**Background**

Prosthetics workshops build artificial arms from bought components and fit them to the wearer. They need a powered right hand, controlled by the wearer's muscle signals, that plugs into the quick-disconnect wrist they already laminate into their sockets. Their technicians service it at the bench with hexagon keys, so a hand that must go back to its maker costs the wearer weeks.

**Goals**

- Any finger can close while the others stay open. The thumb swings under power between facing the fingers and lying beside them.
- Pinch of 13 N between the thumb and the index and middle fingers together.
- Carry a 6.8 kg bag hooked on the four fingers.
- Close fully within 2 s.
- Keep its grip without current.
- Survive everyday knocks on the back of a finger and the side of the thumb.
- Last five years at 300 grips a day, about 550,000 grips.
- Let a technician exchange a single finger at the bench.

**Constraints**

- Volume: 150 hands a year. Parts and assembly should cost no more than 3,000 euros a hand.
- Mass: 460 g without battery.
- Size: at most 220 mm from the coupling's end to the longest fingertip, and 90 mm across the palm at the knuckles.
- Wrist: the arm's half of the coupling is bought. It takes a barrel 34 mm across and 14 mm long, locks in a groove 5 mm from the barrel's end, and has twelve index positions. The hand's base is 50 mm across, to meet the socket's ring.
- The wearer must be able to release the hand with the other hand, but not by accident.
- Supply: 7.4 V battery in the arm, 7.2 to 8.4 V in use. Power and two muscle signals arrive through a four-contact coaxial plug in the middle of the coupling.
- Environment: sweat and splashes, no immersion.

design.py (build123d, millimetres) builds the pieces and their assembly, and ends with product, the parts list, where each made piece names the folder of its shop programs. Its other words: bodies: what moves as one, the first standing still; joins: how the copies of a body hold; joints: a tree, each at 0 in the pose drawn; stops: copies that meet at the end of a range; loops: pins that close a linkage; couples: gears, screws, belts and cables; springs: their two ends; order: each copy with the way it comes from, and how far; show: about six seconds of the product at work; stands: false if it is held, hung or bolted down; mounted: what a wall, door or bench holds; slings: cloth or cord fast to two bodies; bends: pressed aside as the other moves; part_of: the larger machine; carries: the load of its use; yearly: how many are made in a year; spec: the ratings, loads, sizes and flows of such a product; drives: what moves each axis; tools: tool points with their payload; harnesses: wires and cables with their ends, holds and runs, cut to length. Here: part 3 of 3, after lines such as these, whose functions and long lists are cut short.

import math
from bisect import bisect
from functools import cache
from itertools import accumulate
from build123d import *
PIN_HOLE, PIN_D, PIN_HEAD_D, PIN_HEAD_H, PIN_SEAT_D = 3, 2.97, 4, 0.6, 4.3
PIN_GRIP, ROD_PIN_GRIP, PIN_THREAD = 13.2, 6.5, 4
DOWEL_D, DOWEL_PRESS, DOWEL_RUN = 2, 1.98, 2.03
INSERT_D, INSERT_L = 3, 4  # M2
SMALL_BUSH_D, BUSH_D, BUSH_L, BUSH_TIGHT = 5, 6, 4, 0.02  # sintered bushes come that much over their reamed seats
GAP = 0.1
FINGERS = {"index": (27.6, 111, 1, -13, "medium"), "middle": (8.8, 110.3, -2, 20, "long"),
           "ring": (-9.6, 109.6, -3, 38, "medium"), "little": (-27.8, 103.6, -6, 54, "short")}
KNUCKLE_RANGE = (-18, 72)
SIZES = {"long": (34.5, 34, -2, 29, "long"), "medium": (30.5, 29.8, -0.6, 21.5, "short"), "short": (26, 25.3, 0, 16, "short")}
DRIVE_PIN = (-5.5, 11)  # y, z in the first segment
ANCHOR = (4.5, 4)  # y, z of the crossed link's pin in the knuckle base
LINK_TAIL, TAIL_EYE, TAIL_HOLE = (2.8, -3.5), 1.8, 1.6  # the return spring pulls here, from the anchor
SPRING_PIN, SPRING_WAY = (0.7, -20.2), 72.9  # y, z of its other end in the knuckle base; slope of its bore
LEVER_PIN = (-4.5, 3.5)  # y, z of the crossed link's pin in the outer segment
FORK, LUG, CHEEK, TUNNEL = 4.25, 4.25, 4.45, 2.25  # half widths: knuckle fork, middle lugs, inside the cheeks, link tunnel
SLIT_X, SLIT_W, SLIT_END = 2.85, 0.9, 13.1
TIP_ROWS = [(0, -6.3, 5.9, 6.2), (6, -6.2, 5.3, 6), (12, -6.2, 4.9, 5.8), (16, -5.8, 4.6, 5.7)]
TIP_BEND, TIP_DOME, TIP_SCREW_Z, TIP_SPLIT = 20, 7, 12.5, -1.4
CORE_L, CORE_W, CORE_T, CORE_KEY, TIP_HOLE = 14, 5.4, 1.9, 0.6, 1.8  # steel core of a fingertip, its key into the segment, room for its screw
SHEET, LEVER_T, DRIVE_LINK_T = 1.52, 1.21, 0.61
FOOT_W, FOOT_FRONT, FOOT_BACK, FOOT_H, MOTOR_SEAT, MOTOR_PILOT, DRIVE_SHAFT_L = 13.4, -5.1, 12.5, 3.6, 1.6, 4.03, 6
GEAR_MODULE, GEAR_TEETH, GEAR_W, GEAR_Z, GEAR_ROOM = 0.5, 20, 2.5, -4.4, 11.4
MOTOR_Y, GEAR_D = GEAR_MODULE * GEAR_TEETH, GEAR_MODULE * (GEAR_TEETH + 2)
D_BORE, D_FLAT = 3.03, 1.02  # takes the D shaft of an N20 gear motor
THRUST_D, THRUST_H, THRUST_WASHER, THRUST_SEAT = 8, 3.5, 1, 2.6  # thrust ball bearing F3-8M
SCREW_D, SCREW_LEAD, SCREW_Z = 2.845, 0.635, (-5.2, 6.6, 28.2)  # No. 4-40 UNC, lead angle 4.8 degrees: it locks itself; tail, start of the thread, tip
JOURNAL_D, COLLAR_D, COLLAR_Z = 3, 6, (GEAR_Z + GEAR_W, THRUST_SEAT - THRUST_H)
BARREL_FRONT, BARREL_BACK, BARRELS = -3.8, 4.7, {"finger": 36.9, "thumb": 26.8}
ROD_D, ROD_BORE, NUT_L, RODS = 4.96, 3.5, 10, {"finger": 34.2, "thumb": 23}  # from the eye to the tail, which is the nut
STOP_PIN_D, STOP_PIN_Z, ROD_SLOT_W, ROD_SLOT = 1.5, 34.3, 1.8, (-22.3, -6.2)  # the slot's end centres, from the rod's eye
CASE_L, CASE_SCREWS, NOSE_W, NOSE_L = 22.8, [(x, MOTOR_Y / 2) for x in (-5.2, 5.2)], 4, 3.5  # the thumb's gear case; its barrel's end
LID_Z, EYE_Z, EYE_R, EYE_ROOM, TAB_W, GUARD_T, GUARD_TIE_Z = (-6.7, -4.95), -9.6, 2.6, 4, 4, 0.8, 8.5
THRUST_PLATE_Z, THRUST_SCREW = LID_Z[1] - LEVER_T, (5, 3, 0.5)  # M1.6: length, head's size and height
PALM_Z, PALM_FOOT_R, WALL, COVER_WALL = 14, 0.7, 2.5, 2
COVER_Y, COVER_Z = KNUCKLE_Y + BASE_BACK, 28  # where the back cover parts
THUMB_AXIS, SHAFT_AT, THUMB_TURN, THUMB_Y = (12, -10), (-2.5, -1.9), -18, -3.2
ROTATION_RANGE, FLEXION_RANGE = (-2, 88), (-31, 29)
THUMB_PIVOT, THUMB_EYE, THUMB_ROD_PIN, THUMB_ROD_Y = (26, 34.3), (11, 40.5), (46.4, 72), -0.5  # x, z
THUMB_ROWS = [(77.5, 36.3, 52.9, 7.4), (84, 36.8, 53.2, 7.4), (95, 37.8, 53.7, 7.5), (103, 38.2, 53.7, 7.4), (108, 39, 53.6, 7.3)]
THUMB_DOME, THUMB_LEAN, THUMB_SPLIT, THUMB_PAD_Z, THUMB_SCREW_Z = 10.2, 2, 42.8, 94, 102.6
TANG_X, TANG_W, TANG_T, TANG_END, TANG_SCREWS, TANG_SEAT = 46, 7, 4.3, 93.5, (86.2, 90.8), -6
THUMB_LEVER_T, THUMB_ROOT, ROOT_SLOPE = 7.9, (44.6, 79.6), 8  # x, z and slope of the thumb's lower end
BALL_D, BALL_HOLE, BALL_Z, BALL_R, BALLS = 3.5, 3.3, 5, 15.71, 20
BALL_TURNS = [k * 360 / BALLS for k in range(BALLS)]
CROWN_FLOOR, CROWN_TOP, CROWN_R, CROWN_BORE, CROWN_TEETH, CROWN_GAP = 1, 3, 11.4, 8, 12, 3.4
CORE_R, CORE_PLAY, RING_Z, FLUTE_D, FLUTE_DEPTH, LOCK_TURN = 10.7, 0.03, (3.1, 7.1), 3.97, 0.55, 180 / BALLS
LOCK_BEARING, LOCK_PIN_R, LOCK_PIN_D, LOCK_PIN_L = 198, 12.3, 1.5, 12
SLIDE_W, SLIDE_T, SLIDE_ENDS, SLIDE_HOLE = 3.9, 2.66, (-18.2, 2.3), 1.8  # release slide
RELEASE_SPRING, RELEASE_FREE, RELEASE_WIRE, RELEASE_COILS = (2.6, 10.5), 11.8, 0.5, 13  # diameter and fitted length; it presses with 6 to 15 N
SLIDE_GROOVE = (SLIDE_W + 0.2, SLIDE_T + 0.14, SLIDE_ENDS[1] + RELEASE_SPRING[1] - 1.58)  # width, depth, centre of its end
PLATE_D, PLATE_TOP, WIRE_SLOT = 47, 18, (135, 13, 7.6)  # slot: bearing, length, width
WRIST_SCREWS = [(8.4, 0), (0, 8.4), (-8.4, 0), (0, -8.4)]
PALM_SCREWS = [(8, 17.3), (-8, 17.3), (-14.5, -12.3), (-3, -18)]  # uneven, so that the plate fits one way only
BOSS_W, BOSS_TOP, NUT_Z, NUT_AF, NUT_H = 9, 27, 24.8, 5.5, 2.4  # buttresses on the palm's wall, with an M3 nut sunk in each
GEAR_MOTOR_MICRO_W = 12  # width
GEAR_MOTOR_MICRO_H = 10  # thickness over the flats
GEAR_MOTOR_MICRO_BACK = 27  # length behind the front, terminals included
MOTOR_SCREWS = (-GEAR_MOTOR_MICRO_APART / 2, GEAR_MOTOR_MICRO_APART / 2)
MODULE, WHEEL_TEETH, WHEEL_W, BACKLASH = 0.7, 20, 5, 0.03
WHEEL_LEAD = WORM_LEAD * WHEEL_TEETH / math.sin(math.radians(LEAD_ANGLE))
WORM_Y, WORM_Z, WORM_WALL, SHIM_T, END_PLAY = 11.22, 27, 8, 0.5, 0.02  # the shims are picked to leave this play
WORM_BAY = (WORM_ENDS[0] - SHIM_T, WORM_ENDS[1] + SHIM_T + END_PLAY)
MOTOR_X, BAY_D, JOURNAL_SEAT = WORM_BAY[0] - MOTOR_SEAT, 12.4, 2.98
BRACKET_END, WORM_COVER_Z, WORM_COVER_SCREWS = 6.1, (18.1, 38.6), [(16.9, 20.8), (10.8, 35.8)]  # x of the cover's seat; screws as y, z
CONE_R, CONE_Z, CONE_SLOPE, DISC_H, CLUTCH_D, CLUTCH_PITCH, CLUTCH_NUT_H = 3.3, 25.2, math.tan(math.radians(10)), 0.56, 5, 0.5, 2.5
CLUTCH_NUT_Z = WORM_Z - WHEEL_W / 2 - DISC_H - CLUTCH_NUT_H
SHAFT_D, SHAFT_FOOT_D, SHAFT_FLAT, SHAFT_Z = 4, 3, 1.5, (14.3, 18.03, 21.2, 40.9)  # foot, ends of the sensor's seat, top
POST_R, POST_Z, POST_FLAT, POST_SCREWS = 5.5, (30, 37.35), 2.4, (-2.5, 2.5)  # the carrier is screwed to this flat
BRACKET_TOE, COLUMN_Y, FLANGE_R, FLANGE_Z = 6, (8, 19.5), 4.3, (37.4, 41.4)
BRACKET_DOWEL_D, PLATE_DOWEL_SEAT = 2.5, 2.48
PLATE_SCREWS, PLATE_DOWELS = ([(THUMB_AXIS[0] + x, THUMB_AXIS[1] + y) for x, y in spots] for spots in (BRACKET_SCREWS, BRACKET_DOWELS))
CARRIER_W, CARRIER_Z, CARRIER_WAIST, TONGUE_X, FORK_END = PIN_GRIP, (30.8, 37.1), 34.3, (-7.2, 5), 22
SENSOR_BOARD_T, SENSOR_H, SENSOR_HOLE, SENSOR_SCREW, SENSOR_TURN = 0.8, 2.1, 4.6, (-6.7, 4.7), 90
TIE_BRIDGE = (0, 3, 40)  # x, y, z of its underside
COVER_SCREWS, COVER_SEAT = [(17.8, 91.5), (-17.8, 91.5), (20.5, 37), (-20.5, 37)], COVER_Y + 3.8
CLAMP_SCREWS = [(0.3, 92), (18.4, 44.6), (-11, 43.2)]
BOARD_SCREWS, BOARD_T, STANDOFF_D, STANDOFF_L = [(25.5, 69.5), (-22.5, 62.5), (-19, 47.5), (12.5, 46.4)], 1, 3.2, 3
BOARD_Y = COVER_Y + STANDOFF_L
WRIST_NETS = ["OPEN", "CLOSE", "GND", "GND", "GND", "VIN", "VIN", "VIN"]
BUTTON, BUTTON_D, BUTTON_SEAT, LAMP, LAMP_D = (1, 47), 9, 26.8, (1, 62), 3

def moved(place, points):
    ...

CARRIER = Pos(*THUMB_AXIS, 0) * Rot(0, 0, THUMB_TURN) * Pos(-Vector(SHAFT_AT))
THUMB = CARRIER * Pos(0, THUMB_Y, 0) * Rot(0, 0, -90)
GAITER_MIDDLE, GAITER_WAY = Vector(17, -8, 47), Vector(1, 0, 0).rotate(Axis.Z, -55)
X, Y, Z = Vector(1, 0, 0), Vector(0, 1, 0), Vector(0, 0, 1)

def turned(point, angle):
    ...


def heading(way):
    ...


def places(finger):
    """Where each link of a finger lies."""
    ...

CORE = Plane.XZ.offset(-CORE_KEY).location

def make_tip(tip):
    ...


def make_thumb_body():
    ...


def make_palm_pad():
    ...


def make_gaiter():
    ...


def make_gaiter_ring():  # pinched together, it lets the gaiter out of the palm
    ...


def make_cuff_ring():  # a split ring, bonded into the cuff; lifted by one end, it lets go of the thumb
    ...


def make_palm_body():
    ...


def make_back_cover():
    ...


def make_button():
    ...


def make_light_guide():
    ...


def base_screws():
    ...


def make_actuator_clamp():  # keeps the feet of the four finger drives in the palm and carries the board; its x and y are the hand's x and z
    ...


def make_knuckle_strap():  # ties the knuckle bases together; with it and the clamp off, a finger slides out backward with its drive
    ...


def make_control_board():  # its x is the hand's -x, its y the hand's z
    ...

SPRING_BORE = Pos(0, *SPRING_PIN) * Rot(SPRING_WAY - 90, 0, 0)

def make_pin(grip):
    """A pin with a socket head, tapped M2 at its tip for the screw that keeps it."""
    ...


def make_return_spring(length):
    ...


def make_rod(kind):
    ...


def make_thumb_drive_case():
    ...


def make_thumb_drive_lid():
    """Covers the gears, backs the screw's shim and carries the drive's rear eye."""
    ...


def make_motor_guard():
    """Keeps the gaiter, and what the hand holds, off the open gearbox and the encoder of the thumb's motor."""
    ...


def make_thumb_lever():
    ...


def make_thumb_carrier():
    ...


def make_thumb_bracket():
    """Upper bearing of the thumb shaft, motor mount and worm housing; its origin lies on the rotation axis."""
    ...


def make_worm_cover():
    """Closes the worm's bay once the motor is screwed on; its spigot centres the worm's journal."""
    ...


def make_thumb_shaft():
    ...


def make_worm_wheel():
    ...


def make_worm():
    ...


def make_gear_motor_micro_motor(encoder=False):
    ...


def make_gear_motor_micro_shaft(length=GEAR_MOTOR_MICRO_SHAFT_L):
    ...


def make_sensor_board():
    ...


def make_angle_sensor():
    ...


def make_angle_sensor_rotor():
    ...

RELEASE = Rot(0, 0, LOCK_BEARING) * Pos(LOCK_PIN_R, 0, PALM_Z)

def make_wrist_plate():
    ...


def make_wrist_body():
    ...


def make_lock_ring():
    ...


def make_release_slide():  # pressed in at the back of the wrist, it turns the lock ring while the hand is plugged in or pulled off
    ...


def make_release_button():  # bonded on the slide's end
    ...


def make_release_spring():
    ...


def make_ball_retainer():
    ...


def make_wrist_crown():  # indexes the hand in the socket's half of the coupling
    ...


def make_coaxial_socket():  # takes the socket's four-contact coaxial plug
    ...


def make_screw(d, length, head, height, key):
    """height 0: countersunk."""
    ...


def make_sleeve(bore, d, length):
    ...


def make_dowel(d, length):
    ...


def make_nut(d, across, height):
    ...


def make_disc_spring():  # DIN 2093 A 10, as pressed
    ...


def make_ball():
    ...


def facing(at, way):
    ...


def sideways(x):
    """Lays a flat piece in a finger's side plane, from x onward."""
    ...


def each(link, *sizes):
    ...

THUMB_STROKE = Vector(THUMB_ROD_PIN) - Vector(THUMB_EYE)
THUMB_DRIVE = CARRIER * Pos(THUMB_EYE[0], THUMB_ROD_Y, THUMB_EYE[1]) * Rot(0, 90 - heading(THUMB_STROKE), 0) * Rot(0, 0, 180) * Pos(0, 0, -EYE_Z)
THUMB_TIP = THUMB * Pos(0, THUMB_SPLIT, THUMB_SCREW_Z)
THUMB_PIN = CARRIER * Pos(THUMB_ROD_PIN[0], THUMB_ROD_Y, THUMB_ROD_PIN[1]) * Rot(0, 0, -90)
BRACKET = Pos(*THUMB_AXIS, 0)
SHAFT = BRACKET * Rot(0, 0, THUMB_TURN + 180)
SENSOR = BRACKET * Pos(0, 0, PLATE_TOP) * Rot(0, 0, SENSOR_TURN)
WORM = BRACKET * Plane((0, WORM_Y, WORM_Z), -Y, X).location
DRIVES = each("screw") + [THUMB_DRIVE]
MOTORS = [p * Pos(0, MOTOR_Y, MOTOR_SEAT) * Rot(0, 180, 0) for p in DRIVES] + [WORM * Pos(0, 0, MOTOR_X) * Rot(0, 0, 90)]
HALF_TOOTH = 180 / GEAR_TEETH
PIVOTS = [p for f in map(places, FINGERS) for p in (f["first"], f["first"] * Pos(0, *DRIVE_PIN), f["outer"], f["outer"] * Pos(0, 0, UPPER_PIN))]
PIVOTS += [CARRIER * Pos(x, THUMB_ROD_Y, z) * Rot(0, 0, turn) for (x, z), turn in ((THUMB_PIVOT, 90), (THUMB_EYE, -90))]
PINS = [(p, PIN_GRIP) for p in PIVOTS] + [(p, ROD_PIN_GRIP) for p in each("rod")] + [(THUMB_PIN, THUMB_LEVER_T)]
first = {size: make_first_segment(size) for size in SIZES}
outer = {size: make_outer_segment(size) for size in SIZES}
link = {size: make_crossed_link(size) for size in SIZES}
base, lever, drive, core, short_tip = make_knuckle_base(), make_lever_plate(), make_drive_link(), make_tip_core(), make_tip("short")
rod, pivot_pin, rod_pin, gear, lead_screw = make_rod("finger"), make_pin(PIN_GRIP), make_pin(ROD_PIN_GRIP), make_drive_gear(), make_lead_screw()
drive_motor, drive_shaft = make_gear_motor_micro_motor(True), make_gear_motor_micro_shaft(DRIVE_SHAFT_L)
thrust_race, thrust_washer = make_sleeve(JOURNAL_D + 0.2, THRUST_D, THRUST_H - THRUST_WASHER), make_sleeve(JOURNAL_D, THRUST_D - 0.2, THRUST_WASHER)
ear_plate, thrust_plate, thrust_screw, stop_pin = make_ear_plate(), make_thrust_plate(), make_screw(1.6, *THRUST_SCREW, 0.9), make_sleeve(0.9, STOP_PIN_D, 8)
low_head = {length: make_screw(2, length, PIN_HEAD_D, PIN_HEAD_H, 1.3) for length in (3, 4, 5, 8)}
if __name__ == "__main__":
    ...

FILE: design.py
    (motor_screw, tip_screw, lid_screw), cover_screw = (make_screw(1.6, length, 3, 1.6, 1.5) for length in (3, 4, 6)), make_screw(2, 8, 3.8, 2, 1.5)
    palm_screw, bracket_screw, wrist_screw = make_screw(3, 14, 6.72, 0, 2), make_screw(2.5, 8, 5.6, 0, 1.5), make_screw(2.5, 16, 5.6, 0, 1.5)
    carrier_screw, palm_nut, insert = make_screw(2.5, 10, 4.7, 1.4, 1.5), make_nut(3, NUT_AF, NUT_H), make_sleeve(2, INSERT_D, -INSERT_L)
    anchor_pin, lever_pin, dowel = make_dowel(DOWEL_D, 8), make_dowel(DOWEL_D, 4), make_dowel(BRACKET_DOWEL_D, 6)
    lug_bush, screw_bush = make_sleeve(PIN_HOLE, SMALL_BUSH_D, LUG - TUNNEL), make_sleeve(JOURNAL_D, SMALL_BUSH_D + BUSH_TIGHT, BUSH_L)
    worm_cover_screw, shim, standoff, ball = make_screw(2, 5, 4.48, 0, 1.3), make_sleeve(D_BORE, 6, SHIM_T), make_sleeve(2, STANDOFF_D, STANDOFF_L), make_ball()
    assembly = Compound(children=[
        Pos() * make_palm_body(),  # Palm body-1
        Pos() * make_back_cover(),  # Back cover-1
        Pos() * make_palm_pad(),  # Palm pad-1
        Pos() * make_gaiter(),  # Gaiter-1
        Pos() * make_gaiter_ring(),  # Gaiter ring-1
        Pos() * make_cuff_ring(),  # Cuff ring-1
        *[p * base for p in each("base")],  # Knuckle base
        *[p * first["long"] for p in each("first", "long")],  # First segment long
        *[p * first["medium"] for p in each("first", "medium")],  # First segment medium
        *[p * first["short"] for p in each("first", "short")],  # First segment short
        *[p * sideways(side * (FORK + (LEVER_T + GAP) / 2) - LEVER_T / 2) * ear_plate for p in each("first") for side in (-1, 1)],  # Ear plate
        *[p * outer["long"] for p in each("outer", "long")],  # Outer segment long
        *[p * outer["medium"] for p in each("outer", "medium")],  # Outer segment medium
        *[p * outer["short"] for p in each("outer", "short")],  # Outer segment short
        *[p * sideways(-SHEET / 2) * link["long"] for p in each("link", "long")],  # Crossed link long
        *[p * sideways(-SHEET / 2) * link["medium"] for p in each("link", "medium")],  # Crossed link medium
        *[p * sideways(-SHEET / 2) * link["short"] for p in each("link", "short")],  # Crossed link short
        *[p * sideways(x) * lever for p in each("outer") for x in (-(SHEET + GAP) / 2 - LEVER_T, (SHEET + GAP) / 2)],  # Lever plate
        *[p * sideways(x - DRIVE_LINK_T / 2) * drive for p in each("drive") for x in (-SLIT_X, SLIT_X)],  # Drive link
        *[p * facing((-4, *ANCHOR), X) * anchor_pin for p in each("base")],  # Anchor pin
        *[p * facing((-2, *LEVER_PIN), X) * lever_pin for p in each("outer")],  # Lever pin
        *[p * facing(X * side * TUNNEL, X * side) * lug_bush for p in each("outer") for side in (-1, 1)],  # Lug bush
        *[p * facing((-4, *SPRING_PIN), X) * anchor_pin for p in each("base")],  # Spring anchor
        places("index")["spring"] * make_return_spring(places("index")["stretch"]),  # Index spring-1
        places("middle")["spring"] * make_return_spring(places("middle")["stretch"]),  # Middle spring-1
        places("ring")["spring"] * make_return_spring(places("ring")["stretch"]),  # Ring spring-1
        places("little")["spring"] * make_return_spring(places("little")["stretch"]),  # Little spring-1
        *[p * facing(-X * PIN_GRIP / 2, -X) * pivot_pin for p in PIVOTS],  # Pivot pin
        *[p * facing(-X * ROD_PIN_GRIP / 2, -X) * rod_pin for p in each("rod")],  # Rod pin
        THUMB_PIN * facing(-X * THUMB_LEVER_T / 2, -X) * make_pin(THUMB_LEVER_T),  # Thumb rod pin-1
        *[p * facing(X * grip / 2, X) * low_head[3] for p, grip in PINS],  # Pin screw
        *[p * make_tip("long") for p in each("tip", "long")],  # Fingertip long
        *[p * short_tip for p in each("tip", "medium", "short")],  # Fingertip short
        THUMB_TIP * make_tip("thumb"),  # Thumb tip-1
        *[p * CORE * core for p in each("tip") + [THUMB_TIP]],  # Tip core
        *[p * facing(Y * (4 + CORE_KEY - CORE_T), Y) * tip_screw for p in each("tip")],  # Tip screw
        THUMB_TIP * facing(Y * (8 + CORE_KEY - CORE_T), Y) * make_screw(1.6, 8, 3, 1.6, 1.5),  # Thumb tip screw-1
        *[p * rod for p in each("rod")],  # Finger rod
        *[p * facing((-4, 0, STOP_PIN_Z), X) * stop_pin for p in each("screw")],  # Stop pin
        *[p * lead_screw for p in DRIVES],  # Lead screw
        *[p * Pos(0, 0, THRUST_SEAT) * screw_bush for p in DRIVES],  # Screw bush
        *[p * Pos(0, 0, COLLAR_Z[1] + THRUST_WASHER) * thrust_race for p in DRIVES],  # Thrust bearing
        *[p * Pos(0, 0, COLLAR_Z[1]) * thrust_washer for p in DRIVES],  # Thrust bearing washer
        *[p * Pos(0, y, GEAR_Z) * Rot(0, 0, turn) * gear for p in DRIVES for y, turn in ((0, 0), (MOTOR_Y, HALF_TOOTH))],  # Drive gear
        *[p * Pos(0, 0, LID_Z[1]) * shim for p in DRIVES],  # Thrust shim
        *[p * Pos(0, 0, THRUST_PLATE_Z) * thrust_plate for p in each("screw")],  # Thrust plate
        *[p * facing((*at, THRUST_PLATE_Z), -Z) * thrust_screw for p in each("screw") for at in CASE_SCREWS],  # Thrust plate screw
        *[p * drive_motor for p in MOTORS[:5]],  # Drive motor
        *[p * Rot(0, 0, -HALF_TOOTH) * drive_shaft for p in MOTORS[:5]],  # Drive motor shaft
        *[p * Pos(x, 0, MOTOR_SEAT) * motor_screw for p in MOTORS for x in MOTOR_SCREWS],  # Motor screw
        Plane.XZ.offset(-COVER_Y - SHEET).location * make_actuator_clamp(),  # Actuator clamp-1
        Plane.XZ.offset(-COVER_Y - SHEET).location * make_knuckle_strap(),  # Knuckle strap-1
        *[facing((x, COVER_Y + SHEET, z), Y) * low_head[5] for x, z in base_screws() + CLAMP_SCREWS],  # Clamp screw
        *[facing((x, COVER_Y, z), Y) * insert for x, z in COVER_SCREWS + CLAMP_SCREWS],  # Insert M2
        *[facing((x, COVER_SEAT, z), Y) * cover_screw for x, z in COVER_SCREWS],  # Cover screw
        Plane((0, BOARD_Y, 0), -X, Y).location * make_control_board(),  # Control board-1
        *[facing((x, BOARD_Y, z), -Y) * standoff for x, z in BOARD_SCREWS],  # Board standoff
        *[facing((x, BOARD_Y + BOARD_T, z), Y) * low_head[3] for x, z in BOARD_SCREWS],  # Board screw
        facing((BUTTON[0], BUTTON_SEAT, BUTTON[1]), Y) * make_button(),  # Button-1
        facing((LAMP[0], BUTTON_SEAT, LAMP[1]), Y) * make_light_guide(),  # Light guide-1
        THUMB * make_thumb_body(),  # Thumb body-1
        *[THUMB * facing((TANG_SEAT, TANG_X, z), -X) * low_head[8] for z in TANG_SCREWS],  # Thumb screw
        CARRIER * make_thumb_lever(),  # Thumb lever-1
        CARRIER * make_thumb_carrier(),  # Thumb carrier-1
        *[CARRIER * facing((SHAFT_AT[0] + x, THUMB_ROD_Y - CARRIER_W / 2, sum(CARRIER_Z) / 2), -Y) * carrier_screw for x in POST_SCREWS],  # Carrier screw
        THUMB_DRIVE * make_thumb_drive_case(),  # Thumb drive case-1
        THUMB_DRIVE * make_thumb_drive_lid(),  # Thumb drive lid-1
        *[THUMB_DRIVE * facing((*at, LID_Z[0]), -Z) * lid_screw for at in CASE_SCREWS],  # Lid screw
        THUMB_DRIVE * Pos(0, MOTOR_Y, MOTOR_SEAT) * make_motor_guard(),  # Motor guard-1
        THUMB_DRIVE * Pos(0, 0, EYE_Z + THUMB_STROKE.length) * Rot(0, 0, 90) * make_rod("thumb"),  # Thumb rod-1
        BRACKET * make_thumb_bracket(),  # Thumb bracket-1
        *[Pos(*at, PLATE_TOP - 3.4) * dowel for at in PLATE_DOWELS],  # Bracket dowel
        SHAFT * make_thumb_shaft(),  # Thumb shaft-1
        BRACKET * Pos(0, 0, PALM_Z) * make_sleeve(SHAFT_FOOT_D, BUSH_D + BUSH_TIGHT, BUSH_L),  # Lower bush-1
        BRACKET * Pos(0, 0, FLANGE_Z[0]) * make_sleeve(SHAFT_D, BUSH_D + BUSH_TIGHT, BUSH_L),  # Upper bush-1
        SHAFT * Pos(0, 0, WORM_Z) * make_worm_wheel(),  # Worm wheel-1
        SHAFT * Pos(0, 0, CLUTCH_NUT_Z + CLUTCH_NUT_H) * make_disc_spring(),  # Clutch spring-1
        SHAFT * Pos(0, 0, CLUTCH_NUT_Z) * make_nut(CLUTCH_D, 8, CLUTCH_NUT_H),  # Clutch nut-1
        WORM * make_worm(),  # Worm-1
        *[WORM * Pos(0, 0, z) * shim for z in (WORM_BAY[0], WORM_BAY[1] - SHIM_T)],  # Worm shim
        WORM * Pos(0, 0, WORM_WALL - 5) * make_dowel(3, 5),  # Worm journal-1
        BRACKET * make_worm_cover(),  # Worm cover-1
        *[BRACKET * facing((WORM_WALL, *at), X) * worm_cover_screw for at in WORM_COVER_SCREWS],  # Worm cover screw
        MOTORS[5] * make_gear_motor_micro_motor(),  # Gear motor-1
        WORM * Pos(0, 0, MOTOR_X) * make_gear_motor_micro_shaft(),  # Gear motor shaft-1
        SENSOR * make_sensor_board(),  # Sensor board-1
        SENSOR * Pos(0, 0, SENSOR_BOARD_T) * make_angle_sensor(),  # Angle sensor-1
        SHAFT * Pos(0, 0, PLATE_TOP + SENSOR_BOARD_T) * make_angle_sensor_rotor(),  # Angle sensor rotor-1
        SENSOR * Pos(*SENSOR_SCREW, SENSOR_BOARD_T) * low_head[4],  # Sensor screw-1
        Pos() * make_wrist_plate(),  # Wrist plate-1
        *[facing((*at, PALM_Z), -Z) * bracket_screw for at in PLATE_SCREWS],  # Bracket screw
        *[facing((*at, PALM_Z), -Z) * palm_screw for at in PALM_SCREWS],  # Palm screw
        *[Pos(*at, NUT_Z) * Rot(0, 0, heading(Vector(at)) + 30) * palm_nut for at in PALM_SCREWS],  # Palm nut
        Pos() * make_wrist_body(),  # Wrist body-1
        Pos() * make_ball_retainer(),  # Ball retainer-1
        Pos() * make_lock_ring(),  # Lock ring-1
        RELEASE * Pos(0, 0, 2 - LOCK_PIN_L) * make_sleeve(0.9, LOCK_PIN_D, LOCK_PIN_L),  # Lock pin-1
        RELEASE * Pos(0, 0, 0.05) * make_release_slide(),  # Release slide-1
        RELEASE * Pos(0, 0, 0.05) * make_release_button(),  # Release button-1
        RELEASE * facing((0, SLIDE_ENDS[1], SLIDE_GROOVE[1] / 2), Y) * make_release_spring(),  # Release spring-1
        *[Pos(turned((BALL_R, 0, BALL_Z), a)) * ball for a in BALL_TURNS],  # Ball
        Pos() * make_wrist_crown(),  # Wrist crown-1
        Pos() * make_coaxial_socket(),  # Coaxial socket-1
        *[facing((*at, CROWN_FLOOR), -Z) * wrist_screw for at in WRIST_SCREWS],  # Wrist screw
    ])


# ---------------------------------------------------------------- product

def point(place, at=(0, 0, 0)):
    return list(moved(place, [at])[0])


def way(place, along):
    return list(moved(place, [along])[0] - place.position)


def copies(name, count, start=1):
    return [f"{name}-{k}" for k in range(start, start + count)]


def put(names, source, travel=20):
    return {"put": [names] if isinstance(names, str) else names, "from": list(source), "travel": travel}


def hinge(name, on, moves, place, along=X, **more):
    return {"name": name, "type": "hinge", "on": on, "moves": moves, "at": point(place), "axis": way(place, along), **more}


def pinned(k, pin=None):
    """The two steps that fit pin number k and its screw."""
    place = PINS[k - 1][0]
    return [put(pin or f"Pivot pin-{k}", way(place, -X)), put(f"Pin screw-{k}", way(place, X), 8)]


def made(material, finish, *names):
    return {name: {"folder": name.lower().replace(" ", "_"), "material": material, "finish": finish} for name in names}


def thread(male, d, pitch, start, end, x=0):
    return {"male": male, "d": d, "pitch": pitch, "from": [x, 0, start], "to": [x, 0, end]}


def bought(name, material, finish, grams, **more):
    return {"bought": name, "material": material, "finish": finish, "grams": grams, **more}


def low_head_screw(length):
    return bought(f"low-head socket screw M2x{length}, head 4 x 0.6, A2, with locking patch", "stainless steel 304", "stainless steel", 0.15,
                  threads=[thread(True, 2, 0.4, 0, -length)])


def bush(size, grams):
    return bought(f"sintered bronze bush {size}", "sintered bronze", "bronze", grams)


PRINT = "resin"
SHELL, RUBBER, ANODISED = "#3c3c3f plastic", "#303134 rubber", "#303134 anodised"
DRIVE_MOTOR = "micro metal gear motor N20 with magnetic encoder, 6 V, 30:1, 1000 rpm, stall 0.056 N m at 1.6 A, shaft 6 long"
GEAR_MOTOR, POTENTIOMETER = "micro metal gear motor N20, 6 V, 100:1, 310 rpm", "hollow-shaft potentiometer 10k, 11 x 12 x 2.1, D hole 4"
THRUST_BEARING = "thrust ball bearing F3-8M, 3 x 8 x 3.5, 590 N static"
# 21.8 to 28.4 long inside its hooks, it pulls with 5 N when open and 14 N when closed; the odd quarter coil sets hook and loop square to each other
RETURN_SPRING = "extension spring, music wire 0.65, 4.8 across, 18.25 coils, free length 20.7, initial tension 3.7 N, 1.36 N/mm"
MOTOR_THREADS = [thread(False, 1.6, 0.35, 0, -1.5, x) for x in MOTOR_SCREWS]
pieces = {
    **made(PRINT, "#343538 plastic", "Palm body", "Back cover", "Motor guard", "Release button", "Cuff ring"),
    **made(PRINT, SHELL, "Thumb body", *(f"{part} segment {size}" for part in ("First", "Outer") for size in SIZES)),
    **made("rubber CR", RUBBER, "Palm pad", "Button"),
    **made("silicone", "#68686b rubber", "Fingertip long", "Fingertip short", "Thumb tip"),
    **made("aluminium 6061-T6", ANODISED, "Thumb bracket", "Wrist plate", "Wrist body", "Actuator clamp"),
    **made("aluminium 7075-T6", ANODISED, "Knuckle base", "Thumb carrier", "Thumb lever", "Thumb drive case", "Thumb drive lid", "Worm cover", "Ear plate"),
    **made("stainless steel 304", "blackened steel", "Lever plate", "Release slide"),
    **made("spring steel", "blackened steel", "Drive link"),
    **made("stainless spring steel 301", "blackened steel", *(f"Crossed link {size}" for size in SIZES)),
    **made("stainless spring steel 301", "stainless steel", "Thrust plate", "Gaiter ring"),
    **made("stainless steel 304", "stainless steel", "Tip core", "Knuckle strap", "Release spring"),
    **made("stainless steel 303", "stainless steel", "Pivot pin", "Rod pin", "Thumb rod pin", "Lead screw"),
    **made("stainless steel 420", "blackened steel", "Lock ring", "Ball retainer"),
    **made("alloy steel 42CrMo4", "blackened steel", "Worm", "Thumb shaft"),
    **made("phosphor bronze", "bronze", "Worm wheel"),
    **made("phosphor bronze", "#232326 blackened", "Finger rod", "Thumb rod"),
    **made("brass C360", "brass", "Wrist crown", "Drive gear"),
    **made("acrylic", "clear", "Light guide"),
    **made("FR4", "green plastic", "Control board", "Sensor board"),
    "Gaiter": {"folder": "gaiter", "material": "rubber", "finish": RUBBER, "flexible": True},
    "Drive motor": bought(DRIVE_MOTOR, "steel", "zinc steel", 10.5, threads=MOTOR_THREADS),
    "Drive motor shaft": bought(DRIVE_MOTOR, "steel", "steel", 1.5),
    "Gear motor": bought(GEAR_MOTOR, "steel", "zinc steel", 8.5, threads=MOTOR_THREADS),
    "Gear motor shaft": bought(GEAR_MOTOR, "steel", "steel", 1.5),
    "Thrust bearing": bought(THRUST_BEARING, "bearing steel 100Cr6", "steel", 0.6),
    "Thrust bearing washer": bought(THRUST_BEARING, "bearing steel 100Cr6", "steel", 0.3),
    "Angle sensor": bought(POTENTIOMETER, "PBT-GF30", "black plastic", 0.3),
    "Angle sensor rotor": bought(POTENTIOMETER, "PBT-GF30", "white plastic", 0.1),
    "Coaxial socket": bought("coaxial wrist socket, 4 contacts, 8.4 V 4 A", "PBT-GF30", "white plastic", 3),
    "Lug bush": bush("3 x 5 x 2", 0.17), "Screw bush": bush("3 x 5 x 4", 0.34), "Lower bush": bush("3 x 6 x 4", 0.57), "Upper bush": bush("4 x 6 x 4", 0.4),
    **{f"{finger.title()} spring": bought(RETURN_SPRING, "spring steel", "blackened steel", 0.67, flexible=True) for finger in FINGERS},
    "Clutch spring": bought("disc spring DIN 2093 A, 10 x 5.2 x 0.5, 325 N", "spring steel 51CrV4", "phosphated, dark grey", 0.22, flexible=True),
    "Clutch nut": bought("thin hexagon nut M5 x 0.5, 8 across flats, A2", "stainless steel 304", "stainless steel", 0.7, threads=[thread(False, CLUTCH_D, CLUTCH_PITCH, 0, CLUTCH_NUT_H)]),
    **{name: bought("hardened shim washer DIN 988, 3 x 6 x 0.5", "spring steel", "steel", 0.08) for name in ("Worm shim", "Thrust shim")},
    "Stop pin": bought("spring pin ISO 8752, 1.5 x 8", "stainless steel 420", "stainless steel", 0.07),
    "Thrust plate screw": bought("low-head socket screw M1.6x5, head 3 x 0.5, class 10.9", "alloy steel 42CrMo4", "zinc steel", 0.09,
                                 threads=[thread(True, 1.6, 0.35, 0, -THRUST_SCREW[0])]),
    "Lock pin": bought("spring pin ISO 8752, 1.5 x 12", "stainless steel 420", "stainless steel", 0.1),
    "Board standoff": bought("miniature self-clinching standoff M2 x 3", "stainless steel 303", "stainless steel", 0.12, threads=[thread(False, 2, 0.4, 0, STANDOFF_L)]),
    "Pin screw": low_head_screw(3), "Board screw": low_head_screw(3), "Sensor screw": low_head_screw(4), "Clamp screw": low_head_screw(5), "Thumb screw": low_head_screw(8),
    **{name: {"bought": size, "finish": "blackened steel"} for name, size in (
        ("Tip screw", "ISO4762 M1.6x4"), ("Thumb tip screw", "ISO4762 M1.6x8"), ("Cover screw", "ISO4762 M2x8"))},
    **{name: {"bought": size} for name, size in (
        ("Motor screw", "ISO4762 M1.6x3"), ("Lid screw", "ISO4762 M1.6x6"), ("Carrier screw", "ISO7380 M2.5x10"), ("Palm screw", "ISO10642 M3x14"),
        ("Bracket screw", "ISO10642 M2.5x8"), ("Wrist screw", "ISO10642 M2.5x16"), ("Palm nut", "ISO4032 M3"), ("Anchor pin", "ISO2338 2x8"),
        ("Spring anchor", "ISO2338 2x8"), ("Lever pin", "ISO2338 2x4"), ("Bracket dowel", "ISO2338 2.5x6"), ("Worm journal", "ISO2338 3x5"),
        ("Worm cover screw", "ISO10642 M2x5"), ("Insert M2", "INSERT M2x4"), ("Ball", "BALL 3.5"))},
}
pieces["Gaiter ring"]["flexible"] = pieces["Cuff ring"]["flexible"] = True
pieces["Lead screw"]["threads"] = [thread(True, SCREW_D, SCREW_LEAD, *SCREW_Z[1:])]
for kind, length in RODS.items():
    pieces[f"{kind.title()} rod"]["threads"] = [thread(False, SCREW_D, SCREW_LEAD, -length, NUT_L - length)]

bodies = {"palm": ["Palm body-1"]}
joins, joints, loops, couples, springs, drives, tools, hooks, pinches, finger_steps = ([] for _ in range(10))


def screw_drive(n, name, body, frame, nut):
    """Enters the moving parts of drive n, and gives the steps that fit its screw, and then its motor, to its frame."""
    place, screw, shaft, (driven, pinion) = DRIVES[n - 1], f"Lead screw-{n}", f"Drive motor shaft-{n}", copies("Drive gear", 2, 2 * n - 1)
    bodies.update({f"{name} screw": [screw, driven, f"Thrust bearing washer-{n}"], f"{name} motor": [shaft, pinion]})
    joins.extend([[f"Screw bush-{n}", frame, "press"], [driven, screw, "glue"], [pinion, shaft, "glue"]])  # flats carry the torque; retaining compound keeps the gears on
    joints.extend([hinge(f"{name} screw", body, f"{name} screw", place * Pos(0, 0, THRUST_SEAT + BUSH_L / 2), Z),
                   hinge(f"{name} motor", body, f"{name} motor", place * Pos(0, MOTOR_Y, MOTOR_SEAT), Z)])
    couples.extend([{"follows": f"{name} screw", "drive": f"{name} stroke", "ratio": -360 / SCREW_LEAD, "between": [screw, nut]},
                    {"follows": f"{name} motor", "drive": f"{name} screw", "ratio": -1, "between": [pinion, driven]}])
    below = way(place, -Z)
    return ([put(f"Screw bush-{n}", below), put([f"Thrust bearing-{n}", f"Thrust bearing washer-{n}"], below), put(screw, below, 40), put(driven, below)],
            [put([f"Drive motor-{n}", shaft], way(place, Y if name in FINGERS else Z), 40), put(copies("Motor screw", 2, 2 * n - 1), below),
             put(pinion, below), put(f"Thrust shim-{n}", below)])


# Each screw drive: 1000 rpm, 1:1 and a lead of 0.635 make 10.6 mm/s. Greased steel in bronze (friction 0.12, angle 7.9 degrees) takes 0.3 N mm a newton
# with the gears: 47 N rated, 78 N at 0.74 A, 113 N at 1 A. Unpowered it can't be driven back, and holds the thrust bearing's 590 N.
CURRENT_LIMITS = {"index": 1, "middle": 1, "ring": 0.74, "little": 0.74, "thumb flexion": 1, "thumb rotation": 0.55}
GRIP = 13  # newtons, the hand's rating
LINK_WAYS = {"index": (-5, 100), "middle": (-6, 102), "ring": (-5, 106), "little": (-3, 109.5)}  # tilt and heading at which the link's tail passes the tunnel
for n, (finger, (_, _, _, flexion, size)) in enumerate(FINGERS.items(), 1):
    at, earlier = places(finger), [row[4] for row in list(FINGERS.values())[:n]]
    first_copy, outer_copy, link_copy = (f"{name} {size}-{earlier.count(size)}" for name in ("First segment", "Outer segment", "Crossed link"))
    tip_copy, base_copy = f"Fingertip {SIZES[size][4]}-{sum(SIZES[s][4] == SIZES[size][4] for s in earlier)}", f"Knuckle base-{n}"
    (levers, plates, bushes, ears), k = (copies(name, 2, 2 * n - 1) for name in ("Lever plate", "Drive link", "Lug bush", "Ear plate")), 4 * n - 3
    bodies |= {
        f"{finger} first": [first_copy, *bushes, *ears, *copies("Pivot pin", 2, k), *copies("Pin screw", 2, k)],
        f"{finger} outer": [outer_copy, *levers, tip_copy, f"Tip core-{n}", f"Tip screw-{n}", f"Lever pin-{n}",
                            *copies("Pivot pin", 2, k + 2), *copies("Pin screw", 2, k + 2)],
        f"{finger} crossed link": [link_copy],
        f"{finger} rod": [f"Finger rod-{n}", f"Rod pin-{n}", f"Pin screw-{18 + n}"]}
    joins += [[f"Anchor pin-{n}", base_copy, "press"], [f"Spring anchor-{n}", base_copy, "press"], [tip_copy, f"Tip core-{n}", "overmould"],
              [f"Stop pin-{n}", base_copy, "press"], *([f"Lever pin-{n}", p, "press"] for p in levers), *([p, first_copy, "glue"] for p in bushes + ears)]
    joints += [hinge(finger, "palm", f"{finger} first", at["base"], range=[end - flexion for end in KNUCKLE_RANGE]),
               hinge(f"{finger} middle joint", f"{finger} first", f"{finger} outer", at["outer"]),
               hinge(f"{finger} anchor", "palm", f"{finger} crossed link", at["link"]),
               {**hinge(f"{finger} stroke", "palm", f"{finger} rod", at["screw"] * Pos(0, 0, SCREW_Z[2]), Z), "type": "slide"}]
    loops.append({"between": [f"{finger} crossed link", f"{finger} outer"], "at": point(at["outer"], (0, *LEVER_PIN)), "axis": way(at["base"], X)})
    for plate, name, x in zip(plates, (f"{finger} left drive link", f"{finger} right drive link"), (-SLIT_X, SLIT_X)):
        bodies[name] = [plate]
        joints.append(hinge(f"{name} eye", f"{finger} rod", name, at["rod"] * Pos(x, 0, 0)))
        loops.append({"between": [name, f"{finger} first"], "at": point(at["first"], (x, *DRIVE_PIN)), "axis": way(at["base"], X)})
    loops[-1] |= {"type": "slot", "along": way(at["drive"], Z)}  # both links are slotted; the end of the left one's slot sets the stroke
    # the spring opens the finger through the crossed link, so that every pin, the slot's end, the nut and the thrust bearing bear one way
    springs.append({"copy": f"{finger.title()} spring-1", "from": ["palm", point(at["spring"])], "to": [f"{finger} crossed link", point(at["link"], (0, *LINK_TAIL))]})
    # The rod's arm is 7.9 mm with the finger straight and 12.7 when closed. Rated: on the mean, 9.7, which a hooked finger exceeds; peak: on the shortest;
    # both less 0.06 N m for the spring and the friction that it causes. 15.2 mm of stroke take 1.5 s, and 1.9 s at rated load.
    # Index and middle finger press with 9 and 7 N when straight, 11 and 9 N round a bottle and 16 and 12 N in a pinch: together always over GRIP
    drives.append({"joint": finger, "by": [f"Drive motor-{n}", f"Drive motor shaft-{n}"], "rated": 0.39, "peak": 0.83 if CURRENT_LIMITS[finger] == 1 else 0.56, "speed": 60})
    hooks.append({"on": first_copy, "at": point(at["first"], (0, -8.5, 20)), "payload_kg": 1.7})  # a quarter of the 6.8 kg hook load
    tools.append({"on": tip_copy, "at": point(at["tip"], (0, 0, TIP_ROWS[-1][0] + TIP_DOME - TIP_SCREW_Z)), "payload_kg": 0})  # free while the hook is loaded
    if finger in ("index", "middle"):
        pinches.append({"on": tip_copy, "newtons": GRIP, "way": way(at["tip"], Y), "at": point(at["tip"], (0, TIP_ROWS[2][1] - TIP_SPLIT, 0))})
    side, (tilt, bearing) = way(at["base"], X), LINK_WAYS[finger]
    screw_steps, motor_steps = screw_drive(n, finger, "palm", base_copy, f"Finger rod-{n}")
    finger_steps[:0] = [
        {"group": f"{finger} levers", "steps": [{"put": levers[:1]}, put(f"Lever pin-{n}", side), put(link_copy, side), put(levers[1], side)]},
        {"group": f"{finger} tip", "steps": [{"put": [f"Tip core-{n}"]}, put(tip_copy, way(at["tip"], -Y))]},
        {"group": f"{finger} end", "steps": [{"put": [outer_copy]}, put(f"@{finger} tip", way(at["tip"], -Y)), put(f"Tip screw-{n}", way(at["tip"], Y))]},
        {"group": f"{finger} rod", "steps": [{"put": [f"Finger rod-{n}"]}, put(plates, way(at["base"], Z)), *pinned(18 + n, f"Rod pin-{n}")]},
        {"group": f"{finger} drive", "steps": [
            {"put": [base_copy]}, put(f"@{finger} rod", way(at["base"], Z), 55), put(f"Stop pin-{n}", side), *screw_steps]},
        {"group": f"{finger} module", "steps": [
            {"put": [first_copy]}, put(bushes[0], way(at["base"], -X)), put(bushes[1], side), put(ears, way(at["first"], -Z), 30),
            {"put": [f"@{finger} levers"], "turn": {"at": point(at["outer"]), "axis": side, "angle": tilt}, "path": [way(at["first"] * Rot(bearing, 0, 0), Y * 50)]},
            # the spring is hooked on the link from behind and swung down between the ears; then the base is slid over it
            {"put": [f"{finger.title()} spring-1"], "turn": {"at": point(at["link"], (0, *LINK_TAIL)), "axis": side, "angle": 90},
             "path": [way(at["spring"], move) for move in ((1, -0.7, 0), X * 1.7, Y * 20)]},
            put(f"@{finger} drive", way(at["base"] * SPRING_BORE, -Z), 35), *pinned(k), put(f"Anchor pin-{n}", way(at["base"], -X)), *pinned(k + 1),
            # a spring hook draws its loop down through the motor's bay, which is still empty, and holds it for the dowel
            put(f"Spring anchor-{n}", side), *motor_steps,
            put(f"Thrust plate-{n}", way(at["base"], -Z)), put(copies("Thrust plate screw", 2, 2 * n - 1), way(at["base"], -Z))]},
        put(f"@{finger} module", Y, 50), put(f"@{finger} end", way(at["outer"], Z), 30), *pinned(k + 2), *pinned(k + 3)]

bodies |= {
    "thumb carrier": ["Thumb carrier-1", "Thumb shaft-1", "Worm wheel-1", "Clutch spring-1", "Clutch nut-1", "Angle sensor rotor-1",
                      *copies("Carrier screw", 2), *copies("Pivot pin", 2, 17), *copies("Pin screw", 2, 17)],
    "thumb": ["Thumb lever-1", "Thumb body-1", "Thumb tip-1", "Tip core-5", "Thumb tip screw-1", *copies("Thumb screw", 2), "Thumb rod pin-1", "Pin screw-23", "Cuff ring-1"],
    "thumb drive": ["Thumb drive case-1", "Thumb drive lid-1", "Motor guard-1", "Drive motor-5", "Screw bush-5", "Thrust bearing-5", "Thrust shim-5",
                    *copies("Lid screw", 2), *copies("Motor screw", 2, 9)],
    "thumb rod": ["Thumb rod-1"], "worm": ["Worm-1", "Gear motor shaft-1"], "lock ring": ["Lock ring-1", "Lock pin-1"], "release slide": ["Release slide-1", "Release button-1"]}

joins += [["Thumb tip-1", "Tip core-5", "overmould"], ["Palm pad-1", "Palm body-1", "glue"], ["Release button-1", "Release slide-1", "glue"],
          ["Gaiter-1", "Palm body-1", "snap"], ["Gaiter ring-1", "Gaiter-1", "snap"], ["Gaiter-1", "Cuff ring-1", "glue"], ["Thumb body-1", "Cuff ring-1", "snap"],
          ["Button-1", "Back cover-1", "glue"], ["Light guide-1", "Back cover-1", "glue"], ["Coaxial socket-1", "Wrist body-1", "glue"],
          ["Motor guard-1", "Drive motor-5", "glue"], ["Ball retainer-1", "Wrist body-1", "press"], ["Lock pin-1", "Lock ring-1", "press"],
          ["Lower bush-1", "Wrist plate-1", "press"], ["Upper bush-1", "Thumb bracket-1", "press"], ["Worm journal-1", "Worm cover-1", "press"],
          ["Angle sensor-1", "Sensor board-1", "solder"], *([name, "Wrist plate-1", "press"] for name in copies("Bracket dowel", 2)),
          *([name, "Actuator clamp-1", "press"] for name in copies("Board standoff", 4)), *([name, "Palm body-1", "glue"] for name in copies("Insert M2", 7))]
joints += [hinge("thumb rotation", "palm", "thumb carrier", BRACKET * Pos(0, 0, CARRIER_Z[0]), -Z, range=list(ROTATION_RANGE)),
           hinge("thumb flexion", "thumb carrier", "thumb", PIVOTS[16], -X, range=list(FLEXION_RANGE)),
           hinge("thumb drive eye", "thumb carrier", "thumb drive", PIVOTS[17]),
           {**hinge("thumb stroke", "thumb drive", "thumb rod", THUMB_DRIVE * Pos(0, 0, BARRELS["thumb"] - NOSE_L), Z), "type": "slide"},
           hinge("worm", "palm", "worm", WORM, Z),
           hinge("wrist lock", "palm", "lock ring", Pos(0, 0, BALL_Z), Z, range=[0, LOCK_TURN]),
           {**hinge("wrist release", "palm", "release slide", RELEASE * Pos(0, -10, SLIDE_T / 2), Y), "type": "slide"}]
loops += [{"between": ["thumb rod", "thumb"], "at": point(THUMB_PIN), "axis": way(THUMB_PIN, X)},
          {"between": ["release slide", "lock ring"], "type": "slot", "at": point(RELEASE, (0, 0, 1)), "axis": list(Z), "along": way(RELEASE, X)}]
couples.append({"follows": "worm", "drive": "thumb rotation", "ratio": -WHEEL_TEETH, "between": ["Worm-1", "Worm wheel-1"]})
springs.append({"copy": "Release spring-1", "from": ["release slide", point(RELEASE, (0, SLIDE_ENDS[1], SLIDE_GROOVE[1] / 2))],
                "to": ["palm", point(RELEASE, (0, SLIDE_ENDS[1] + RELEASE_SPRING[1], SLIDE_GROOVE[1] / 2))]})
# flexion: an arm of 10.3 to 16.2 mm, 14.1 in the mean and more wherever it meets a finger, and a key pinch of 24 N;
# rotation: 0.028 N m rated and 0.05 N m at the current limit, through a greased 20:1 worm at 32%
drives += [{"joint": "thumb flexion", "by": ["Drive motor-5", "Drive motor shaft-5"], "rated": 0.66, "peak": 1.59, "speed": 43},
           {"joint": "thumb rotation", "by": ["Gear motor-1", "Gear motor shaft-1"], "rated": 0.18, "peak": 0.32, "speed": 75}]
tools.append({"on": "Thumb tip-1", "at": point(THUMB, (0, THUMB_ROWS[3][1], THUMB_SCREW_Z)), "payload_kg": GRIP / 10})
pinches.append({"on": "Thumb tip-1", "newtons": GRIP, "way": way(THUMB, Y), "at": tools[-1]["at"]})

# Screws without a locking patch, and the clutch nut, go on with threadlocker; the inserts are bonded, as resin doesn't melt; screws, shims, gears and worm are greased.
screw_steps, motor_steps = screw_drive(5, "thumb", "thumb drive", "Thumb drive case-1", "Thumb rod-1")
order = [
    {"group": "sensor", "steps": [{"put": ["Sensor board-1"]}, put(["Angle sensor-1", "Angle sensor rotor-1"], Z)]},
    {"group": "clutch", "steps": [{"put": ["Thumb shaft-1"]}, put("Worm wheel-1", -Z), put("Clutch spring-1", -Z), put("Clutch nut-1", -Z)]},
    {"group": "worm cover", "steps": [{"put": ["Worm cover-1"]}, put("Worm journal-1", -X)]},
    {"group": "bracket", "steps": [
        {"put": ["Thumb bracket-1"]}, put("Upper bush-1", Z), put(["Gear motor-1", "Gear motor shaft-1"], -X), put(copies("Motor screw", 2, 11), X),
        put("Worm shim-1", X), put("Worm-1", X), put("Worm shim-2", X), put("@worm cover", X), put(copies("Worm cover screw", 2), X)]},
    {"group": "wrist drive", "steps": [
        {"put": ["Wrist plate-1"]}, put("Lower bush-1", Z), put("@sensor", Z), put("Sensor screw-1", Z), put("@clutch", Z),
        {"put": ["@bracket"], "path": [[0, 0, 3.6], [0, 30, 0]], "lead": WHEEL_LEAD, "at": point(BRACKET)},  # down along the wheel's teeth
        put(copies("Bracket dowel", 2), -Z), put(copies("Bracket screw", 2), -Z)]},
    {"group": "thumb drive", "steps": [
        {"put": ["Thumb drive case-1"]}, put("Thumb rod-1", way(THUMB_DRIVE, Z), 30), *screw_steps, *motor_steps,
        put("Thumb drive lid-1", way(THUMB_DRIVE, -Z)), put(copies("Lid screw", 2), way(THUMB_DRIVE, -Z)), put("Motor guard-1", way(THUMB_DRIVE, Z), 45)]},
    {"group": "thumb frame", "steps": [
        {"put": ["Thumb carrier-1"]}, put("@thumb drive", Z, 30), *pinned(18), put("Thumb lever-1", way(CARRIER, X + Z * 0.1)), *pinned(17), *pinned(23, "Thumb rod pin-1")]},
    {"group": "thumb tip", "steps": [{"put": ["Tip core-5"]}, put("Thumb tip-1", way(THUMB, -Y))]},
    {"group": "thumb end", "steps": [{"put": ["Thumb body-1"]}, put("@thumb tip", way(THUMB, -Y)), put("Thumb tip screw-1", way(THUMB, Y))]},
    {"group": "lock", "steps": [{"put": ["Lock ring-1"]}, put("Lock pin-1", Z)]},
    {"group": "coupling", "steps": [
        {"put": ["Ball retainer-1"]}, *({"put": [f"Ball-{k}"], "path": [list(turned((-5, 0), a)), [0, 0, 15]]} for k, a in enumerate(BALL_TURNS, 1)),
        put("@lock", Z), put("Wrist body-1", Z), put("Coaxial socket-1", -Z), put("Wrist crown-1", -Z)]},
    {"group": "release", "steps": [{"put": ["Release slide-1"]}, put("Release button-1", Z)]},
    {"group": "gaiter", "steps": [{"put": ["Gaiter-1"]}, put("Cuff ring-1", Z), put("Gaiter ring-1", -GAITER_WAY)]},
    {"group": "clamp", "steps": [{"put": ["Actuator clamp-1"]}, put(copies("Board standoff", 4), -Y)]},
    {"group": "cover", "steps": [{"put": ["Back cover-1"]}, put(["Button-1", "Light guide-1"], -Y)]},
    {"put": ["Palm body-1"]}, put(copies("Insert M2", 7), Y),
    *({"put": [f"Palm nut-{k}"], "path": [[0, 0, NUT_H], [-x / 2, -y / 2, 0], [0, 0, 2], [0, 50, 0]]} for k, (x, y) in enumerate(PALM_SCREWS, 1)),
    put("@wrist drive", -Z, 35), put(copies("Palm screw", 4), -Z), put("@thumb frame", way(CARRIER, X * 0.5 - Y), 50), put(copies("Carrier screw", 2), way(CARRIER, -Y)),
    put("@release", -Z), put("Release spring-1", -Z), put("@coupling", -Z), put(copies("Wrist screw", 4), -Z), *finger_steps,
    put("@clamp", Y), put("Knuckle strap-1", Y), put(copies("Clamp screw", 7), Y), put("Control board-1", Y), put(copies("Board screw", 4), Y),
    put("Palm pad-1", -Y, 6), {"put": ["@gaiter"], "path": [list(GAITER_WAY * 6), *(way(CARRIER, step) for step in ((18, -4, 4), (15, -7, 6), (28, 5, 49)))]},
    put("@thumb end", Z, 30), put(copies("Thumb screw", 2), way(THUMB, -X), 10), put("@cover", Y), put(copies("Cover screw", 4), Y)]


def axis_nets(k):
    """The pins of an axis' socket: motor, then its encoder or, for thumb rotation, its potentiometer."""
    return [f"M{k}A", f"M{k}B", "+3V3", *([f"ENC{k}A", f"ENC{k}B"] if k < 6 else ["ANGLE"]), "GND"]


def socket(k):
    return {"board": "Control board-1", "ref": f"J{k}", "keyed": "a numbered sleeve on each lead"}


def leads(k, ends):
    return [[net, f"board.{pin}", end, f"AWG30 silicone {colour}", 0.55 if pin < 3 else 0.01] for pin, (net, end, colour) in
            enumerate(zip(axis_nets(k), ends, ("red", "black", "orange", "violet", "yellow", "blue")), 1)]


def motor_lead(name, k, at, out, via, holds):
    place = MOTORS[k - 1] * Pos(0, 0, 0.5 - GEAR_MOTOR_MICRO_BACK)
    end = {"on": f"Drive motor-{k}", "by": "lead", "at": point(place, at), "out": way(place, out), "row": way(place, out.cross(Z)), "pitch": 0.9}
    return {"name": name, "after": "Board screw-4", "holds": holds, "runs": [["board", *via, "drive"]],
            "wires": leads(k, [f"drive.{pin}" for pin in range(1, 7)]), "ends": {"board": socket(k), "drive": end}}


# Supply: 7.2 to 8.4 V from the socket's battery, through the coaxial socket to J7 (three contacts a pole), a 3 A fuse and a reverse-polarity switch.
# 6 V from the 5 A converter U5 feeds bridges U2 to U4, which chop at CURRENT_LIMITS (2.8 A from the rail with all motors stalled):
# fingers on J1 to J4, thumb flexion on J5, thumb rotation on J6. A motor is switched off 0.3 s after it stalls, as its screw keeps the grip.
# 3.3 V, 70 mA from U6 feeds the controller, the radio, five encoders and the rotation's potentiometer; their signals return in the lead of their motor.
# The encoders are zeroed at low current after each power-up: a finger's where its rod meets the stop pin, the thumb's where its nut meets the bush.
# Stop: the button, overcurrent, a flat battery or the watchdog puts all bridges to sleep; the worm and the lead screws then hold.
# The controller's program does this, and opens the hand first when the button is held.
LUGS = Rot(0, 0, WIRE_SLOT[0]) * Pos(0, 0, PLATE_TOP - 1.7)
TERMINALS = WORM * Pos(0, 0, MOTOR_X - GEAR_MOTOR_MICRO_BACK + 1)
harnesses = [motor_lead(f"{finger.title()} lead", k, Y * GEAR_MOTOR_MICRO_H / 2, Y, [length], {}) for k, (finger, length) in enumerate(zip(FINGERS, (20, 15, 15, 19)), 1)]
harnesses += [
    motor_lead("Thumb lead", 5, -X * GEAR_MOTOR_MICRO_W / 2, -X, [30, [5, 16, 33], "bridge", 55, [2, -9, 41], point(CARRIER, (7, -10, 49)), "guard", 21],
               {"bridge": {"tie": "Palm body-1", "at": [TIE_BRIDGE[0], TIE_BRIDGE[1], TIE_BRIDGE[2] - 1.2], "along": list(Y)},
                "guard": {"tie": "Motor guard-1", "at": point(THUMB_DRIVE, (8.2, MOTOR_Y, MOTOR_SEAT + GUARD_TIE_Z)), "along": way(THUMB_DRIVE, Z)}}),
    {"name": "Thumb rotation lead", "after": "Bracket screw-2",
     "ends": {"board": {**socket(6), "after": "Board screw-4"}, "sensor": {"board": "Sensor board-1", "ref": "J1"},
              "motor": {"on": "Gear motor-1", "by": "solder", "at": point(TERMINALS, (-0.9, 0, 0)), "out": list(Y), "row": list(Z), "pitch": 8}},
     "holds": {"fork": {"at": [-12, 12, 31], "along": list(Y)}},
     "runs": [["board", 17, "fork", 35, [-11, 1, 35], [-11, -7, 28], "sensor"], ["fork", 16, "motor"]], "wires": leads(6, ["motor.1", "motor.2", "sensor.1", "sensor.2", "sensor.3"])},
    {"name": "Wrist lead", "after": "Wrist crown-1",
     "ends": {"board": {"board": "Control board-1", "ref": "J7", "after": "Board screw-4"},
              "wrist": {"on": "Coaxial socket-1", "by": "solder", "at": point(LUGS), "out": way(LUGS, X), "row": way(LUGS, Y), "pitch": 1.9}},
     "runs": [["wrist", 39, [-7, 8, 20], [-2, 13, 29], "board"]],
     "wires": [[net, f"board.{pin}", f"wrist.{lug}", f"AWG28 silicone {colour}", amps] for pin, net in enumerate(WRIST_NETS, 1)
               for lug, colour, amps in [{"OPEN": (1, "white", 0.01), "CLOSE": (2, "green", 0.01), "GND": (3, "black", 0.9), "VIN": (4, "red", 0.9)}[net]]]}]


def grip(index, middle, ring, little, rotation, flexion, seconds):
    angles = {finger: angle - row[3] for (finger, row), angle in zip(FINGERS.items(), (index, middle, ring, little))}
    return {"move": {**angles, "thumb rotation": rotation, "thumb flexion": flexion}, "seconds": seconds}


product = {
    "name": "Myoelectric prosthetic hand", "yearly": 150, "pieces": pieces, "bodies": bodies, "joins": joins, "joints": joints, "loops": loops,
    "couples": couples, "springs": springs,
    "stops": [{"joint": "wrist lock", "at": end, "between": ["Lock pin-1", "Wrist body-1"]} for end in (0, LOCK_TURN)],
    "slings": [["Gaiter-1", "palm", "thumb"]],
    "bends": [["Gaiter-1", name] for name in ("Thumb carrier-1", "Thumb drive case-1", "Thumb drive lid-1", "Drive motor-5", "Motor guard-1", "Thumb rod-1",
                                              *copies("Pivot pin", 2, 17), *copies("Pin screw", 2, 17))],
    "drives": drives, "tools": tools + hooks, "order": order, "harnesses": harnesses,
    "show": [grip(-18, -18, -18, -18, 75, -25, 1.5), grip(39, 42, 50, 50, 57, 2, 1.4), grip(0, 0, 50, 50, 0, -15, 0.9),
             grip(72, 72, 72, 72, 0, 12, 1.5), grip(*(row[3] for row in FINGERS.values()), 0, 0, 1.75)],
    "carries": [{"on": [hook["on"] for hook in hooks], "newtons": 67, "way": list(Z)}],  # a bag of 6.8 kg, hooked on the fingers
    "stands": False, "mounted": ["Ball retainer-1", "Wrist crown-1"], "part_of": "prosthetic arm",
    "spec": {"grams": 460, "volts": 7.4, "loads": pinches},
}
